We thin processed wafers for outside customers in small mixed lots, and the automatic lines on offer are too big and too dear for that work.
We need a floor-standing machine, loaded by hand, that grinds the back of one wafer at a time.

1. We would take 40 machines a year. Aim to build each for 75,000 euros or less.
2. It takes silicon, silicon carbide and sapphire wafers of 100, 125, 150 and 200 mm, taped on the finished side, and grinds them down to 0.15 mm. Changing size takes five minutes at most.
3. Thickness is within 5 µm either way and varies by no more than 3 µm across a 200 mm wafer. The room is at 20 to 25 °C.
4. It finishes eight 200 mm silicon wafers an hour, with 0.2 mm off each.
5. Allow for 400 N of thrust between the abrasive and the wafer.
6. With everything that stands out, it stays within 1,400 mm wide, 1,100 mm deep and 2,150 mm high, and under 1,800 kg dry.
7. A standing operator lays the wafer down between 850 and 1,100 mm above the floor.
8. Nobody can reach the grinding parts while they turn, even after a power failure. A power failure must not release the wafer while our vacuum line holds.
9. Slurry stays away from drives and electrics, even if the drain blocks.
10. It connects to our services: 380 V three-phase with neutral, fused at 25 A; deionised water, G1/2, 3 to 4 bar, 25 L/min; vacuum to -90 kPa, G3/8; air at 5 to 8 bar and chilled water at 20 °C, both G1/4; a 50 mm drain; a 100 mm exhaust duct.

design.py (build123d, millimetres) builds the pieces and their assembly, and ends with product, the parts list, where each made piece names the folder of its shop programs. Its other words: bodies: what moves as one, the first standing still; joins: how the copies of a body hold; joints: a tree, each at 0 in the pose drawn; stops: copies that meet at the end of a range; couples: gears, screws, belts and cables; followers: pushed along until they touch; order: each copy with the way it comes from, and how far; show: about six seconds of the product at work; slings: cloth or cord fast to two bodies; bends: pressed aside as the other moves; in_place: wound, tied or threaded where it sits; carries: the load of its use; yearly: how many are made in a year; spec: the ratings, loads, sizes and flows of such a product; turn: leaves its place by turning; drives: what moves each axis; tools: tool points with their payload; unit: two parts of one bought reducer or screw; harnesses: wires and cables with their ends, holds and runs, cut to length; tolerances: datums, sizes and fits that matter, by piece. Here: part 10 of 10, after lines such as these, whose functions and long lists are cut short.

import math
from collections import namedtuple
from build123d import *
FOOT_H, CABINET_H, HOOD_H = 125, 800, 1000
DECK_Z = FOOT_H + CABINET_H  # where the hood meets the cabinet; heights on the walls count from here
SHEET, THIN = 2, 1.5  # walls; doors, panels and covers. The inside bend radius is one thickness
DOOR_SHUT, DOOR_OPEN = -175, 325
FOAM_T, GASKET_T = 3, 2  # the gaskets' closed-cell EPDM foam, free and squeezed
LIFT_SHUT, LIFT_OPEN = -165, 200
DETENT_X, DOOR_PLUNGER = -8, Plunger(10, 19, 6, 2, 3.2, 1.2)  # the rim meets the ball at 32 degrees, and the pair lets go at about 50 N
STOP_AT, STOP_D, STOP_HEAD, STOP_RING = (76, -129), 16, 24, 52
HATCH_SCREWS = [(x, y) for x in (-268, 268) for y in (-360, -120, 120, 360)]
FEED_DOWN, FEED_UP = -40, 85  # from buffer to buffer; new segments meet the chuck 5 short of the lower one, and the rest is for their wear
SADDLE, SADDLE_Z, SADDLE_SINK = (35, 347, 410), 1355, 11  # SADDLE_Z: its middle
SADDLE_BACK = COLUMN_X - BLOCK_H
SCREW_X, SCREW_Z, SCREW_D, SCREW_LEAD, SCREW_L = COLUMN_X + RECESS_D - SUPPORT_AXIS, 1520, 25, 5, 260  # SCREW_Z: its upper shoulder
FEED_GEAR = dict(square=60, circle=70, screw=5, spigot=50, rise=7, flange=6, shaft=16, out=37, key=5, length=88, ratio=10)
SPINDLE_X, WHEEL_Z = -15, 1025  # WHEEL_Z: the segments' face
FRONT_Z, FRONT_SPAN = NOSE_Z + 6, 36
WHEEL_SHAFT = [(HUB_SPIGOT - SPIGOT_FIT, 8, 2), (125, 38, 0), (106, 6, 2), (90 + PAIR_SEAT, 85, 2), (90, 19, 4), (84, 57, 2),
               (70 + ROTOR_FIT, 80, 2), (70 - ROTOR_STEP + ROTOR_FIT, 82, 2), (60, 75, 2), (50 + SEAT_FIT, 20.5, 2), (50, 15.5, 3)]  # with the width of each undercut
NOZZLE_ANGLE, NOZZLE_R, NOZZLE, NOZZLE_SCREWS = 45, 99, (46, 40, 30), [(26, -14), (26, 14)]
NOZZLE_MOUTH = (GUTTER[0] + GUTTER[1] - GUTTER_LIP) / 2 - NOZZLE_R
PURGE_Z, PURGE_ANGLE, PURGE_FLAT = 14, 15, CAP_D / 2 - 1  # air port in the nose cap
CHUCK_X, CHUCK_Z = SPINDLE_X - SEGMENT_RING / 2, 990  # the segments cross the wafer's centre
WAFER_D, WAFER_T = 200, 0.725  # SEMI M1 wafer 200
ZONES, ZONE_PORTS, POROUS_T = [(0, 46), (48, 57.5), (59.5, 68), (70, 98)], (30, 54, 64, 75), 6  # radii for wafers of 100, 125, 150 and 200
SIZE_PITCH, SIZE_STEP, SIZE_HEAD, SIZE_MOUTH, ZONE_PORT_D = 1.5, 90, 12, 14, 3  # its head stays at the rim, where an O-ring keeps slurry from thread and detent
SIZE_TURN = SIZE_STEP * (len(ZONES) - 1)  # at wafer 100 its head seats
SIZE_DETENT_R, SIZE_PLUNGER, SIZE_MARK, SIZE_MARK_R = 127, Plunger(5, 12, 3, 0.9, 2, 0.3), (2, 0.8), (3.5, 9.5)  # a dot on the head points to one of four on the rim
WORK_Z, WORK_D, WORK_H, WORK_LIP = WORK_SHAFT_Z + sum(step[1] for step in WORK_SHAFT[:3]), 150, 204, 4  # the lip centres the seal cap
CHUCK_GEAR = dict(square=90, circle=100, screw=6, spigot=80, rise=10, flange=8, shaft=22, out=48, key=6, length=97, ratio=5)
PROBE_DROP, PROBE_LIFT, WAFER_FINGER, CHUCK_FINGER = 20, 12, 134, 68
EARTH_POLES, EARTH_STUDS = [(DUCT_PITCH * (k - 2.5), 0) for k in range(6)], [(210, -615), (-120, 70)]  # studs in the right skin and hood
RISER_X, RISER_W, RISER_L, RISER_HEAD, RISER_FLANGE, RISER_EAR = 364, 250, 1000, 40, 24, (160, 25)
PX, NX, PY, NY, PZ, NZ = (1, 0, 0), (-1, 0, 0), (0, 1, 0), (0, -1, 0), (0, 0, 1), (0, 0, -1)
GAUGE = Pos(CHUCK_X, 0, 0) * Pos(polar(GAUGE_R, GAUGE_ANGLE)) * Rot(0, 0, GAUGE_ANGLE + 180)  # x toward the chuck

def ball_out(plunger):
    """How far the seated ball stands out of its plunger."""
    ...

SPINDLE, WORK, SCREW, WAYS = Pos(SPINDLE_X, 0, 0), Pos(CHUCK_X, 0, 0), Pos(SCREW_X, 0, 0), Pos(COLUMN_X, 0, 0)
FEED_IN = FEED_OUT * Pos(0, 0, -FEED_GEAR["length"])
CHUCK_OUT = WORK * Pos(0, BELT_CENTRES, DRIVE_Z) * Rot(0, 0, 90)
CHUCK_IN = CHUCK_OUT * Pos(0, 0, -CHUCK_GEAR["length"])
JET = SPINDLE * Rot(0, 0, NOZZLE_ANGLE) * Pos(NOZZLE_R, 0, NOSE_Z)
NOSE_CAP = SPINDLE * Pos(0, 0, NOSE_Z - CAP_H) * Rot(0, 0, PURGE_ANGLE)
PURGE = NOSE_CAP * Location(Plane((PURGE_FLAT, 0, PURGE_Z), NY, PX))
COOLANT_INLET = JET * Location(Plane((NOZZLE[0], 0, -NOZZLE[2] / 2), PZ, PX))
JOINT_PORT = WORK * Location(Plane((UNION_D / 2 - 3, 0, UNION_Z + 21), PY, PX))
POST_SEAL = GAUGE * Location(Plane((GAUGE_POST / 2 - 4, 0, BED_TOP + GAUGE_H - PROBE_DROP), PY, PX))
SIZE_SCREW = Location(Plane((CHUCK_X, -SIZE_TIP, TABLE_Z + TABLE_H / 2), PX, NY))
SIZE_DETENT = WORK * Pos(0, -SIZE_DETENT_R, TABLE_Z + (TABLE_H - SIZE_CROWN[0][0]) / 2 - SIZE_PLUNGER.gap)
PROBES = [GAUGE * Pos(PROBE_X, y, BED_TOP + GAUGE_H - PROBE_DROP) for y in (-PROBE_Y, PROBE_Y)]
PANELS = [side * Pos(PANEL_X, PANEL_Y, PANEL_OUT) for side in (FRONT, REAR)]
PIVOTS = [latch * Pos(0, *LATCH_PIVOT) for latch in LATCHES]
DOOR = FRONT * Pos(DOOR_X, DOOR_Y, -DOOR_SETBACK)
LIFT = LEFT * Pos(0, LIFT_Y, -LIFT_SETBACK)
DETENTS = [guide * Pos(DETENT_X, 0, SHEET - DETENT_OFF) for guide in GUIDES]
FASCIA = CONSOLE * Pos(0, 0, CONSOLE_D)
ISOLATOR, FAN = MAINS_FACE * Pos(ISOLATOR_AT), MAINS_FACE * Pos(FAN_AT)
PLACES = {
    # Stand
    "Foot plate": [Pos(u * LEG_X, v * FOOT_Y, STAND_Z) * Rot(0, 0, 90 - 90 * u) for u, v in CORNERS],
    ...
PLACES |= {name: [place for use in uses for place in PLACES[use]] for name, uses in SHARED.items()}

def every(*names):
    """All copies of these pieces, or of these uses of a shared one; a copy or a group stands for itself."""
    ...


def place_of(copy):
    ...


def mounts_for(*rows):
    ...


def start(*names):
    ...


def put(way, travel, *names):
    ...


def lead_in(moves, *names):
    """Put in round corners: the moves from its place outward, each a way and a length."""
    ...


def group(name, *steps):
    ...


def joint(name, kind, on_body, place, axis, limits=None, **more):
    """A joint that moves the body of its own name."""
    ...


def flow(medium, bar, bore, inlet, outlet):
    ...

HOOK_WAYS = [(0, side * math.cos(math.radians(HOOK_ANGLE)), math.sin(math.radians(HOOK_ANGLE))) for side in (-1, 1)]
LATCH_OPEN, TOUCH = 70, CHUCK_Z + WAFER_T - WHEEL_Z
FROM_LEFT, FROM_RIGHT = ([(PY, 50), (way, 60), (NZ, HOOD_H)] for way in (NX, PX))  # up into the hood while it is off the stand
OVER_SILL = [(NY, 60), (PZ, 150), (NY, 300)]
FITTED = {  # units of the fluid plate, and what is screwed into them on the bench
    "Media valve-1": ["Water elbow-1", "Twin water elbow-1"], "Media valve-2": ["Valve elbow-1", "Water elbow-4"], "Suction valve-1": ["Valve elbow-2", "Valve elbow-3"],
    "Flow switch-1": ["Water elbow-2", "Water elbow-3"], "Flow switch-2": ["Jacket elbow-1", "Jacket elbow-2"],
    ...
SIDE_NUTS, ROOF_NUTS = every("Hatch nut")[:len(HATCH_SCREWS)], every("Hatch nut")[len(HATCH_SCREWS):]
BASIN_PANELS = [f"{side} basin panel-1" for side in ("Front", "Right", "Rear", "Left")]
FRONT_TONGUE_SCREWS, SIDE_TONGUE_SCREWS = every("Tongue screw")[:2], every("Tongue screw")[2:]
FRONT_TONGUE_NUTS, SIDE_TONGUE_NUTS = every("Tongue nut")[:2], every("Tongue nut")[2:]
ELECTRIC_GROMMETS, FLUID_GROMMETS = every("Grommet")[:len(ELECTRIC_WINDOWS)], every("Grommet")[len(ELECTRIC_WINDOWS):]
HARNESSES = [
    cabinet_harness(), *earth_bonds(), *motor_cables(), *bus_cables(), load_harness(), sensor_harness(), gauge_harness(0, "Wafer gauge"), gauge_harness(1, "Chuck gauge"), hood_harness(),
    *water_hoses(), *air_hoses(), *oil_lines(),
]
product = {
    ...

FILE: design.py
    "joints": [  # feet and belt take-up, which nuts lock, and the spring-loaded jack screws are set once, and stand as part of the frame
        joint("feed", "slide", "frame", Pos(SADDLE_BACK, 0, SADDLE_Z), PZ, (FEED_DOWN, FEED_UP)),  # the limit sensors end the stroke LIMIT_AHEAD short of each end
        joint("wheel", "hinge", "feed", SPINDLE * Pos(0, 0, FRONT_Z), PZ),
        joint("feed screw", "hinge", "frame", SCREW * Pos(0, 0, SCREW_Z), PZ),
        joint("feed rotor", "hinge", "frame", FEED_IN, PZ),
        joint("chuck", "hinge", "frame", WORK * Pos(0, 0, WORK_Z + WORK_H), PZ),
        joint("drive pulley", "hinge", "frame", CHUCK_OUT, PZ),
        joint("chuck rotor", "hinge", "frame", CHUCK_IN, PZ),
        joint("size screw", "screw", "chuck", SIZE_SCREW, PY, (0, SIZE_TURN), pitch=SIZE_PITCH, holds_by=["Size detent ball-1", "Size screw-1"]),  # wafers 200, 150, 125, 100; it can also be screwed right out
        joint("size detent", "slide", "chuck", SIZE_DETENT, NZ, (0, ball_out(SIZE_PLUNGER))),
        joint("wafer finger", "hinge", "frame", PROBES[0], -GAUGE.y_axis.direction, (0, PROBE_LIFT)),
        joint("chuck finger", "hinge", "frame", PROBES[1], -GAUGE.y_axis.direction, (0, PROBE_LIFT)),
        joint("front door", "slide", "frame", DOOR, PX, (DOOR_SHUT, DOOR_OPEN)),
        *[joint(f"roller {k}", "hinge", "front door", place, NY) for k, place in enumerate(PLACES["Roller"], 1)],
        joint("side door", "slide", "frame", LIFT, PZ, (LIFT_SHUT, LIFT_OPEN), holds_by=["Detent ball-1", "Side door-1"]),  # the gas spring bears its weight
        *[joint(f"detent {k}", "slide", "frame", place, PX, (0, ball_out(DOOR_PLUNGER))) for k, place in enumerate(DETENTS, 1)],
        joint("front panel", "slide", "frame", PANELS[0], HOOK_WAYS[0], (0, 150), loose=True, after={"latch 1": LATCH_OPEN, "latch 2": LATCH_OPEN}),
        joint("rear panel", "slide", "frame", PANELS[1], HOOK_WAYS[1], (0, 150), loose=True, after={"latch 3": LATCH_OPEN, "latch 4": LATCH_OPEN}),
        *[joint(f"latch {k}", "hinge", "front panel" if k < 3 else "rear panel", place, -place.x_axis.direction, (0, LATCH_OPEN),
                holds_by=[f"Latch lever-{k}", f"Latch case-{k}"]) for k, place in enumerate(PIVOTS, 1)],
        joint("isolator", "hinge", "frame", ISOLATOR, NX, (0, 60), holds_by=["Isolator knob-1", "Isolator body-1"]),
        joint("stop button", "slide", "frame", FASCIA * Pos(STOP_AT), PY, (0, 4), holds_by=["Stop button head-1", "Stop button-1"]),  # without the twist that frees it
        *[joint(f"button {k}", "slide", "frame", place, PY, (0, 2.5)) for k, place in enumerate(PLACES["Push button"], 1)],
    ],
    "stops": [
        {"joint": "feed", "at": FEED_DOWN, "between": ["Stop rod-1", "Feed buffer-1"]},
        {"joint": "feed", "at": FEED_UP, "between": ["Stop rod-2", "Feed buffer-2"]},
        {"joint": "front door", "at": DOOR_SHUT, "between": ["Front door-1", "Door buffer-1"]},
        {"joint": "front door", "at": DOOR_OPEN, "between": ["Front door-1", "Door buffer-2"]},
        {"joint": "side door", "at": LIFT_SHUT, "between": ["Side door-1", "Guide pin-1"]},
        {"joint": "side door", "at": LIFT_OPEN, "between": ["Side door-1", "Guide pin-2"]},
        {"joint": "size screw", "at": SIZE_TURN, "between": ["Size screw-1", "Table-1"]},
    ],
    "couples": [
        {"follows": "feed screw", "drive": "feed", "ratio": -360 / SCREW_LEAD, "between": ["Ball screw-1", "Ball nut-1"], "unit": True},
        {"follows": "feed rotor", "drive": "feed screw", "ratio": FEED_GEAR["ratio"], "between": ["Feed gearbox hub-1", "Feed gearbox shaft-1"], "unit": True},
        {"follows": "drive pulley", "drive": "chuck", "between": ["Drive pulley-1", "Chuck pulley-1"], "belt": "Belt-1"},
        {"follows": "chuck rotor", "drive": "drive pulley", "ratio": CHUCK_GEAR["ratio"], "between": ["Chuck gearbox hub-1", "Chuck gearbox shaft-1"], "unit": True},
        *[{"follows": f"roller {k}", "drive": "front door", "between": [f"Roller-{k}", "Door track-1"], "friction": True} for k in (1, 2)],
    ],
    "followers": [*[{"joint": f"detent {k}", "between": [f"Detent ball-{k}", "Side door-1"], "toward": -1} for k in (1, 2)],
                  {"joint": "size detent", "between": ["Size detent ball-1", "Size screw-1"], "toward": -1}],
    "slings": [["Bellows-1", "frame", "feed"]],
    "bends": [["Earth wiper-1", "Door track-1"]],
    "harnesses": HARNESSES,
    # Column, nut housing and head are lined up and bolted tight; each dowel's hole is then drilled and reamed through both pieces, which stay a pair
    "tolerances": {"together": [["Column", "Bed"], ["Nut housing", "Saddle"], ["Head", "Saddle"]]},
    "drives": [
        # 0.64 N m through 10:1 and a 5 lead give 6.9 kN; the drive limits the thrust to what the fixed support bears. The motor's peak is 18 N m at the coupling
        {"joint": "feed", "by": ["Feed motor case-1", "Feed motor shaft-1"], "rated": 4500, "peak": 4700, "speed": 10, "brake": True},
        {"joint": "wheel", "by": ["Spindle stator-1", "Spindle rotor-1"], "rated": 24, "peak": 36, "speed": 6 * 4000, "brake": False},
        # 2.39 N m through 5:1 and 2:1; the drive limits the peak to what the belt bears
        {"joint": "chuck", "by": ["Chuck motor case-1", "Chuck motor shaft-1"], "rated": 22, "peak": 27, "speed": 6 * 300, "brake": False},
        {"joint": "wafer finger", "by": ["Gauge head-1", "Wafer finger-1"], "rated": 0.15, "peak": 0.2, "speed": 30, "brake": False},
        {"joint": "chuck finger", "by": ["Gauge head-2", "Chuck finger-1"], "rated": 0.15, "peak": 0.2, "speed": 30, "brake": False},
    ],
    "tools": [
        {"on": "Chuck frame-1", "at": [CHUCK_X, 0, CHUCK_Z], "payload_kg": 2},  # a wafer on its carrier, or the dressing board
        {"on": "Wheel flange-1", "at": [SPINDLE_X, 0, WHEEL_Z], "payload_kg": 3},
    ],
    "carries": [{"on": ["Chuck frame-1"], "newtons": 500}, {"on": ["Wheel flange-1"], "newtons": 500, "way": list(PZ)}],  # grinding force
    "order": [
        start("Leg-1"), put(PX, 50, "Long sill-1"), put(PX, 50, "Leg-3"), put(PY, 50, "Short sill", "Bearer"), put(NZ, 120, "Floor rail", "Rear floor rail"),
        put(PY, 50, "Leg-2", "Leg-4"), put(PY, 120, "Long sill-2"), put(NZ, 50, "Foot plate"), put(PZ, 120, "Leg cap", "Bed pad", "Plate post", "Hose stay", "Drain stay"),
        put(NX, 170, "Left bulkhead"), put(PX, 170, "Right bulkhead"), put(PZ, 50, "Upper bulkhead"), put(PX, 80, "Isolator bracket"), put(PZ, 80, "Long top rail"), put(PZ, 80, "Short top rail"),
        put(NZ, 30, "Foot nut"), put(NZ, 80, "Levelling foot"), put(PZ, 320, *mounts_for("isolator")),
        group("floor", start("Drip tray"), put(NZ, 20, "Drip socket"), put(NZ, 40, "Floor pan"), put(NZ, 20, "Drip plug"), put(PZ, 50, "Leak sensor")), put(NZ, 50, "@floor"), put(NZ, 20, "Pan screw"),
        put(PZ, 320, "Bed"), put(PZ, 280, "Bed bolt"), put(PZ, 120, "Column"), put(PZ, 120, "Column bolt", "Column dowel"),
        put(PX, 20, *mounts_for("oil pump", "oil")), put(PY, 20, *mounts_for("level")),
        *[lead_in([(PZ, 20), (way, 200)], f"Earth screw-{k}") for k, way in ((7, PX), (8, PX), (10, NY), (11, PY))],
        lead_in(OVER_SILL, "Brake resistor"), lead_in(OVER_SILL, "Resistor screw"),
        group("work spindle",
              start("Work housing"), put(PZ, 40, "Work bearing outer ring-2", "Work bearing inner ring-2"), put(PZ, 30, "Seal cap"), put(PZ, 60, "Seal cap screw"),
              put(PZ, 380, "Work shaft"), put(PZ, 40, "Lip seal"), put(NZ, 320, "Work spacer"), put(NZ, 180, "Work bearing outer ring-1", "Work bearing inner ring-1"), put(NZ, 160, "Work lock nut"),
              put(NZ, 140, "Grease cap"), put(NZ, 140, "Grease cap screw"), put(PX, 30, "Pulley key"), put(NZ, 60, "Chuck pulley"), put(NZ, 30, "Pulley lock nut")),
        put(PZ, 380, "@work spindle"), put(PZ, 80, "Jack screw", "Tilt springs"), put(PZ, 80, "Tilt bolt"),  # the flange lies on slips while the jacks go in
        group("chuck drive",
              start("Drive plate"), put(NZ, 60, "Chuck gearbox", "Chuck gearbox shaft", "Chuck gearbox hub"),
              lead_in([(NZ, 30), (NX, 80)], *every("Chuck gearbox screw")[:2]), lead_in([(NZ, 30), (PX, 80)], *every("Chuck gearbox screw")[2:]),
              put(NZ, 50, "Chuck motor case", "Chuck motor shaft"), put(NZ, 130, "Chuck motor screw"), put(PY, 120, "Chuck hub screw"), put(PZ, 40, "Drive pulley"), put(NX, 20, "Pulley set screw"),
              put(PZ, 30, "Tension block"), put(PZ, 40, "Tension block screw"), put(PY, 20, "Tension nut"), put(PY, 50, "Tension bolt")),
        put(NZ, 60, "Drive spacer"), put(NZ, 60, "@chuck drive"), put(NZ, 20, "Drive washer"), put(NZ, 100, "Drive bolt"),
        {"put": every("Belt"), "in_place": "wound"},  # it is endless, and is looped over both pulleys with the drive plate slid in
        group("belt guard", start("Belt guard"), lead_in([(PZ, 15), (NY, 40), (NZ, 40)], "Guard nut")), put(PY, 380, "@belt guard"), put(NZ, 40, "Guard screw"),
        lead_in([(NY, 50), (NZ, 150), (NY, 600)], "Pulley guard"), lead_in([(NZ, 150), (NY, 600)], "Pulley guard screw"),
        put(NZ, 40, "Rotary joint body", "Rotary joint rotor"), put(NZ, 20, "Joint screw"), lead_in([(NZ, 150), (NY, 600)], "Joint stay"), lead_in([(NZ, 150), (NY, 600)], "Stay screw"), put(PX, 30, "Joint fitting"),
        put(PZ, 120, "Gauge post"), put(PZ, 220, "Gauge post screw"), put(POST_SEAL.z_axis.direction, 20, "Lead seal"),
        group("tray",
              start("Tray"), *[put(PZ, 60, panel) for panel in BASIN_PANELS], put(NZ, 20, "Sump"), put(PZ, 80, "Column collar-1", "Post collar", "Kerb", "Tray corner"), put(PZ, 80, "Column collar-2", "Collar seat"),
              put(PZ, 80, "Tray dam", "Collar stud"), put(NZ, 30, "Drain pipe"), put(PZ, 80, "Level switch"), put(NZ, 30, "Level switch nut")),
        group("collar plate", start("Collar plate"), put(PZ, 20, "Table collar", "Jack plug")),
        put(PZ, 1100, "@tray"), put(PZ, 100, "Collar gasket", "Strainer"), put(PZ, 80, "@collar plate"), put(PZ, 60, "Collar nut", "Earth screw-9", *every("Tray screw")[:2]),
        put(NZ, 50, "Drain bend"), lead_in([(NZ, 70), (PY, 200)], "Drain clamp"), lead_in([(NZ, 70), (PY, 200)], "Drain clamp screw"),
        put(PZ, 120, "Post seal"), group("splash wall", start("Splash wall"), put(NX, 60, "Cheek strip")), put(NX, 60, "@splash wall"), put(NX, 30, "Splash wall screw"),
        put(NX, 100, "Guide rail"), put(NX, 60, "Rail screw"), put(NX, 60, "Rail plug", "Lead bush"),
        group("ball screw",
              start("Ball screw", "Ball nut"), put(PZ, 280, "Nut housing"), put(NZ, 120, "Ball nut screw", "Stop rod-1"), put(PZ, 30, "Stop rod-2"), put(PZ, 100, "Fixed support", "Fixed support bearing"),
              put(PZ, 50, "Screw lock nut"), put(NZ, 40, "Free support", "Free support bearing"), put(NZ, 20, "Screw circlip"), put(PZ, 40, "Coupling"), put(PX, 50, "Coupling screw")),
        put(NX, 150, "@ball screw"), put(NX, 120, "Support screw"), put(NX, 60, "Stop block", "Limit sensor"), put(NX, 60, "Stop block screw", "Limit sensor screw"),
        put(PZ, 25, "Feed buffer-1"), put(NZ, 25, "Feed buffer-2"), put(NX, 60, "Scale", "Scale reader"), put(NX, 60, "Scale screw"),
        put(PZ, 520, "Guide block"), put(PZ, 220, "Feed motor plate"), put(PZ, 230, "Feed plate screw"), put(PZ, 240, "Feed gearbox", "Feed gearbox shaft", "Feed gearbox hub"),
        group("coupling guard", start("Coupling guard"), lead_in([(NZ, 20), (PX, 40)], "Coupling guard nut")), put(NX, 80, "@coupling guard"), put(PZ, 230, "Coupling guard screw"),
        lead_in([(PZ, 30), (PX, 80)], *every("Feed gearbox screw")[:2]), lead_in([(PZ, 30), (NX, 80)], *every("Feed gearbox screw")[2:]),
        put(PZ, 140, "Feed motor case", "Feed motor shaft"), put(PZ, 160, "Feed motor screw"), put(PY, 60, "Feed hub screw"),
        group("riser", start("Cable riser"), put(NY, 70, *mounts_for("limits"))), put(PZ, RISER_L + 20, "@riser"), put(PZ, 70, "Riser screw"),
        put(NX, 60, "Motor shield", "Front liner"), put(NX, 100, "Shield screw"), put(PX, 30, "Shield nut"),
        group("saddle", start("Saddle"), put(PX, 10, "Oil O-ring"), put(PZ, 20, "Oil fitting", *mounts_for("scale")), put(NX, 20, "Oil distributor"), put(NX, 50, "Distributor screw")),
        put(NX, 60, "Reader arm"), put(NX, 60, "Reader screw"), put(NX, 80, "@saddle"), put(NX, 80, "Saddle screw", "Nut dowel"), put(PZ, 30, "Reader arm screw", "Way apron"), put(PZ, 30, "Apron screw"),
        put(NY, 200, "Oil pump"), put(NY, 200, "Oil pump screw"),
        put(NX, 100, "Bellows"), put(NX, 30, "Bellows screw"), put(PZ, 30, "Shelf screw"), put(NZ, 20, "Shelf nut"),
        put(NX, 50, "Spray shield"), put(PZ, 30, "Spray shield screw"), put(NZ, 20, "Spray shield nut"),
        group("chuck", start("Chuck frame"), put(PZ, 20, "Porous disc", "Porous ring 125", "Porous ring 150", "Porous ring 200")),
        group("size screw", start("Size screw"), put(NY, 10, "Size screw O-ring")),
        group("table", start("Table"), put(NY, 100, "@size screw"), put(NZ, 40, "Size detent body", "Size detent ball")),
        put(PZ, 20, "Shaft O-ring"), put(PZ, 60, "@table"), put(PZ, 60, "Table screw", "Zone O-ring"), put(PZ, 30, "@chuck"), put(PZ, 40, "Chuck screw"),
        group("stator", start("Cooling jacket"), put(PZ, 280, "Spindle stator", "Stator winding"), *[put(way, 70, f"Jacket O-ring-{k}") for way, k in ((NZ, 2), (NZ, 1), (PZ, 3), (PZ, 4))],
              put(PZ, 310, "Spindle housing"), put(PX, 15, "Water plug-1"), put(NX, 15, "Water plug-2")),
        group("cup wheel", start("Wheel body"), put(NZ, 10, "Diamond segment"), put(PZ, 20, "Wheel flange"), put(PZ, 50, "Wheel screw"), put(NZ, 50, "Trim screw")),
        group("head",
              start("Spindle nose"), put(NZ, 50, "Front bearing outer ring-1", "Front bearing inner ring-1"), put(NZ, 460, "Wheel shaft"), put(PZ, 430, "Front spacer"),
              put(PZ, 400, "Front bearing outer ring-2", "Front bearing inner ring-2"), put(PZ, 370, "Front lock nut"), put(PZ, 370, "Bearing retainer"), put(PZ, 360, "Retainer screw"),
              put(PZ, 310, "Spindle rotor", "Rotor cage"), put(PZ, 30, "Jacket pin"), put(PZ, 360, "@stator"), put(NZ, 170, "Housing screw"), put(PZ, 70, "Top cap"), put(PZ, 70, "Top cap screw"),
              put(PZ, 60, "Rear bearing outer ring", "Rear bearing inner ring"), put(PZ, 30, "Rear lock nut"), put(PZ, 30, "Bearing lid"), put(PZ, 40, "Bearing lid screw"),
              put(NZ, 60, "Nose cap"), put(NZ, 70, "Nose cap screw"), put(PZ, 370, "Head"), put(NZ, 170, "Nose screw", "Coolant bush", "Purge bush"), put(PZ, 70, "Water fitting", "Spindle gland", "Speed sensor"),
              put(PZ, 40, "Speed sensor nut"), put(PURGE.z_axis.direction, 60, "Purge elbow"), put(NZ, 50, "Coolant nozzle"), put(NZ, 60, "Nozzle screw"), put(JET.x_axis.direction, 30, "Coolant elbow"),
              put(NZ, 20, "@cup wheel"), put(NZ, 80, "Flange screw")),
        put(NX, 100, "@head"), put(NX, 350, "Head bolt", "Head dowel"), put(PZ, 60, "Tow arm"), put(PZ, 200, "Tow arm screw"),
        group("drip roof", start("Drip roof"), put(NZ, 20, "Roof angle", "Downpipe")),

        group("electric plate",
              start("Electric plate"), put(NY, 30, "Inverter", "Chuck servo drive", "Feed servo drive", "Mounting rail", "Wiring duct", "Earth bar spacer", "Board standoff"),
              put(NY, 250, "Drive screw", "Mounting rail screw", "Duct screw", "Earth bar", "Interface board"), put(NY, 250, "Earth bar screw", "Board screw"),
              put(NY, 250, "Main breaker", "Branch breaker", "Control breaker", "Contactor", "Power supply", "Safety relay", "Standstill relay", "Controller", "Gauge amplifier", *every("Terminal")[::2]),
              put(NY, 250, *every("Terminal")[1::2], *every("Earth screw")[:len(EARTH_POLES)], *ELECTRIC_GROMMETS, *mounts_for("mains", "standstill")),
              lead_in([(NX, 5), (NY, 50)], *mounts_for("bus")), put(PY, 20, *mounts_for("gauge", "lift", "panel", "sensors", "loads", "chuck", "feed")),
              put(PZ, 420, "@drip roof"), put(PY, 30, "Drip roof screw")),
        put(NY, 300, "@electric plate"), put(NY, 300, "Electric plate screw"),
        group("fluid plate",
              *[group(copy, start(copy), *[put(place_of(fitting).z_axis.direction, 20, fitting) for fitting in fittings]) for copy, fittings in FITTED.items()],
              start("Fluid plate"), put(PY, 50, "Air regulator", *FLUID_GROMMETS), put(NY, 20, *mounts_for("chiller")), *[put(PY, 50, f"@{copy}") for copy in FITTED],
              put(PY, 110, "Fluid unit screw", "Air valve screw", "Manifold screw"), put(PX, 20, "Air inlet elbow", "Vacuum elbow-1"), put(NX, 20, "Twin supply elbow", "Vacuum elbow-2")),
        put(PY, 300, "@fluid plate"), put(PY, 300, "Fluid plate screw"),
        group("head cover", start("Head cover"), put(PZ, 20, "Head cover lid")),
        put(NX, 400, "@head cover"), put(NY, 30, "Front cover screw"), put(PY, 30, "Rear cover screw"), put(PZ, 20, "Wafer"),
        group("gauge", start("Gauge arm"), put(PZ, 20, "Gauge rib"), put(NZ, 20, "Gauge head-1", "Wafer finger"), put(NZ, 50, "Gauge head-2", "Chuck finger"), put(PZ, 30, "Gauge head screw")),
        put(PZ, 60, "@gauge"), put(PZ, 100, "Gauge arm screw"), put(PY, 60, "Liner"), lead_in([(PZ, 20), (NX, 60), (PZ, HOOD_H)], *every("Tray screw")[2:]),
        put(PY, 30, "Liner screw"), lead_in([(NY, 20), (NX, 60), (PZ, 900)], "Liner nut"),
        put(PX, 80, "Isolator body"), put(PX, 80, "Isolator foot screw", "Earth screw-12", "Earth screw-13"),
        group("mains cover", start("Mains cover"), put(NX, 20, "Isolator nut"), put(PX, 120, "Filter fan"), put(PX, 60, "Isolator plate", "Isolator knob"), put(PX, 60, "Isolator screw")),
        group("right skin",
              start("Right skin"), put(NX, 40, "Mains cover nut"), put(PX, 60, "Earth stud-1", "Mains gland"), put(NX, 40, "Mains gland nut"),
              put(NX, 20, "Earth stud nut-1"), put(NX, 20, "Earth nut-1")),
        group("rear skin", start("Rear skin"), put(NY, 40, "Drip chute"), put(PY, 40, "Water port", "Vacuum port", "Service port"), put(NY, 40, "Water port nut", "Vacuum port nut", "Service port nut")),
        put(NX, 50, "Left skin"), put(PX, 120, "@right skin"), put(NY, 220, "Duct lid"), put(NY, 50, "Front skin"), put(PY, 130, "@rear skin"), put(NZ, 20, "Skin screw"),
        put(PX, 130, "@mains cover"), put(PX, 40, "Mains cover screw"),
        group("hood front", start("Hood front"), put(PY, 60, "Door jamb"), put(PY, 60, "Door sill"), put(PY, 60, "Door track", "Cable cowl", "Interlock block-1", "Console nut", "Earth stud-3")),
        group("hood right", start("Hood right"), put(NX, 60, *SIDE_NUTS), put(PX, 20, "Earth stud-2"), put(NX, 60, "Earth stud nut-2"), put(NX, 60, "Earth nut-2")),
        group("roof", start("Roof"), put(PZ, 20, "Lamp stud"), put(NZ, 30, *ROOF_NUTS)),
        group("hood rear", start("Hood rear"), put(NY, 60, "Baffle"), put(PY, 20, "Exhaust spigot")),
        group("front door",
              start("Front door"), put(PY, 30, "Front pane stud"), put(PY, 30, "Front gasket"), put(PY, 30, "Front pane"), put(PY, 30, "Front pane frame"), put(PY, 30, "Front pane nut"),
              put(PZ, 20, "Interlock tongue-1"), put(PZ, 20, *FRONT_TONGUE_SCREWS), put(NZ, 20, *FRONT_TONGUE_NUTS), put(NY, 20, "Earth wiper"), put(NY, 30, "Wiper screw"), put(PY, 30, "Wiper nut")),
        group("side door",
              start("Side door"), put(PX, 20, "Side pane stud", "Lock arm", "Door bracket"), put(PX, 50, "Side gasket"), put(PX, 50, "Side pane"),
              put(PX, 50, "Side pane frame"), put(PX, 50, "Side pane nut", "Interlock tongue-2"), put(PX, 20, *SIDE_TONGUE_SCREWS), put(NX, 20, *SIDE_TONGUE_NUTS),
              put(NX, 20, "Handle"), put(PX, 40, "Handle screw"), put(NY, 100, "Door guide-1"), put(PY, 100, "Door guide-2"), put(PX, 40, "Guide pin"),
              put(PX, 40, "Detent body-1", "Detent ball-1"), put(PX, 40, "Detent body-2", "Detent ball-2")),
        *[group(f"interlock {k}", start(f"Interlock switch-{k}"), put(way, 20, f"Switch gland-{k}")) for k, way in ((1, PZ), (2, NZ))],
        group("console box", start("Console box"),
              lead_in([(PY, 20), (PZ, 40), (NY, 60)], *every("Console plate nut")[::2]), lead_in([(PY, 20), (NZ, 40), (NY, 60)], *every("Console plate nut")[1::2])),
        group("console plate",
              start("Console plate"), put(PY, 20, "Console plate stud"), put(PY, 30, "Earth stud nut-4"), put(PY, 30, "Earth nut-4"),
              put(NY, 50, "Touch panel", "Touch panel glass"), put(NY, 50, "Vacuum display", "Stop legend"), put(NY, 50, "Stop button", "Stop button head"),
              *[put(NY, 60, body, cap) for body, cap in zip(every("Push button"), every("Push button cap"))], put(PY, 50, "Push button nut", "Stop button nut")),
        group("hood",
              start("Hood post-1"), put(PX, 30, "Long hood rail-1"), put(PX, 30, "Hood post-3"), put(PY, 30, "Short hood rail"), put(PY, 30, "Hood post-2", "Hood post-4"),
              put(PY, 50, "Long hood rail-2"), put(NY, 60, "Door stop", "Far door stop"),
              put(NX, 60, "Hood left"), put(PX, 60, "@hood right"), put(NY, 60, "@hood front"), put(PY, 80, "@hood rear"), put(PZ, 40, "@roof"),
              put(PX, 60, "Guide stud", "Wall bracket", "Interlock block-2"), put(PX, 60, "Side seal", *mounts_for("side door")), put(PY, 60, "Sill seal", "Cable clip", *mounts_for("doors")), put(PY, 60, "Jamb seal"),
              put(NZ, 60, "Lamp", *mounts_for("lamp")), put(NZ, 70, "Lamp nut"), put(PX, 100, "@side door"), put(PX, 60, "Guide nut"),
              put(PX, 60, "Gas spring rod", "Gas spring tube"), lead_in([(NX, 15), (PY, 30), (PX, 100), (NZ, HOOD_H)], "Gas spring nut"),
              *[lead_in([(PZ if k < 3 else NZ, 8), *FROM_RIGHT], f"Roller axle-{k}", f"Roller-{k}") for k in (1, 2, 3, 4)], put(PY, 60, "@front door"), put(PY, 40, "Roller nut"),
              lead_in([(PX, 20), *FROM_RIGHT], "Door buffer-1"), lead_in([(NX, 20), *FROM_LEFT], "Door buffer-2"),
              lead_in(FROM_RIGHT, "@interlock 1"), lead_in(FROM_RIGHT, *every("Interlock screw")[:2]), put(PX, 60, "@interlock 2"), put(PX, 60, *every("Interlock screw")[2:]),
              put(NY, 30, "@console box"), put(NY, 110, "Console washer", "Console grommet", "Earth stud nut-3", *mounts_for("console")), put(NY, 110, "Console screw", "Earth nut-3")),
        put(PZ, 20, "Long deck gasket"), put(PZ, 20, "Short deck gasket"), put(PZ, 1000, "@hood"),
        *[lead_in([(PZ, 200), (NX, x / 50), (NY, y / 2.4), (PX, x / 4)], screw) for screw in every("Hood washer", "Hood screw") for x, y, _ in [place_of(screw).position]],  # through side door and hatch
        put(NY, 60, "@console plate"), put(NY, 30, "Console plate screw"),
        *[put(place_of(copy).z_axis.direction, 20, copy) for copy in every("Hatch gasket", "Hatch")],
        put(PX, 20, *every("Hatch screw")[:len(HATCH_SCREWS)]), put(PZ, 20, *every("Hatch screw")[len(HATCH_SCREWS):]),
        *[step for k, inward, way in ((1, PY, HOOK_WAYS[0]), (2, NY, HOOK_WAYS[1])) for step in (
            group(f"panel {k}", start(f"Service panel-{k}"), put(inward, 30, f"Panel hook-{k}", f"M5 weld stud-{k}"), put(inward, 40, f"Earth stud nut-{k + 4}"), put(inward, 40, f"Earth nut-{k + 4}"),
                  put(-Vector(inward), 30, f"Latch case-{2 * k - 1}", f"Latch case-{2 * k}")),
            put(way, 150, f"@panel {k}"))],
        # the levers go in open and are then shut
        *[put(pivot.z_axis.direction, 60, f"Latch lever-{k}") | {"turn": {"at": list(pivot.position), "axis": list(-pivot.x_axis.direction), "angle": LATCH_OPEN}} for k, pivot in enumerate(PIVOTS, 1)],
    ],
    "show": [
        {"move": {"front door": DOOR_OPEN, "side door": LIFT_OPEN, "feed": FEED_UP, "wafer finger": PROBE_LIFT, "chuck finger": PROBE_LIFT}, "seconds": 1.2},
        {"light": True, "seconds": 0.3},
        {"move": {"feed": TOUCH + 1, "wheel": 720, "chuck": -360, "wafer finger": 0, "chuck finger": 0}, "seconds": 2},
        {"move": {"front door": DOOR_SHUT, "side door": LIFT_SHUT}, "seconds": 0.8},
        {"move": {"feed": TOUCH, "wheel": 3600, "chuck": -1080}, "seconds": 1.2, "steady": True},
        {"move": {"feed": 0, "front door": 0, "side door": 0}, "seconds": 1},
    ],
    "spec": {
        "size": [None, None, DECK_Z + HOOD_H + GASKET_T + THIN],
        "grams": 1500000,
        "volts": 380, "watts": 9000, "wafer": WAFER_D, "rpm": 4000, "bar": 4, "range_c": [20, 25], "meets": ["deionised water"],
        "wetted": every("Chuck frame", "Porous disc", "Porous ring 125", "Porous ring 150", "Porous ring 200", "Table", "Wheel flange", "Wheel body", "Coolant nozzle", "Tray", "Sump", *BASIN_PANELS),
        "flows": [
            flow("water", 4, 3.5, *PLACES["Water fitting"]),  # through the cooling jacket
            flow("water", 4, 6, COOLANT_INLET, JET * Pos(NOZZLE_MOUTH, 0, 1 - NOZZLE[2])),
            flow("air", 2, 3, PURGE, NOSE_CAP * Pos(WHEEL_SHAFT[1][0] / 2 + 6, 0, PURGE_Z)),
            flow("air", 2, 1.5, JOINT_PORT, WORK * Pos(0, -ZONE_PORTS[-1], CHUCK_Z - POROUS_T - 3)),  # blow-off, by the vacuum's way to the outer zone
        ],
        "mates": [["Porous ring 200-1", "wafer chuck 200", [CHUCK_X, 0, CHUCK_Z], list(PZ)], ["Water port-1", "G1/2"], ["Vacuum port-1", "G3/8"], *[[port, "G1/4"] for port in every("Service port")]],
    },
}
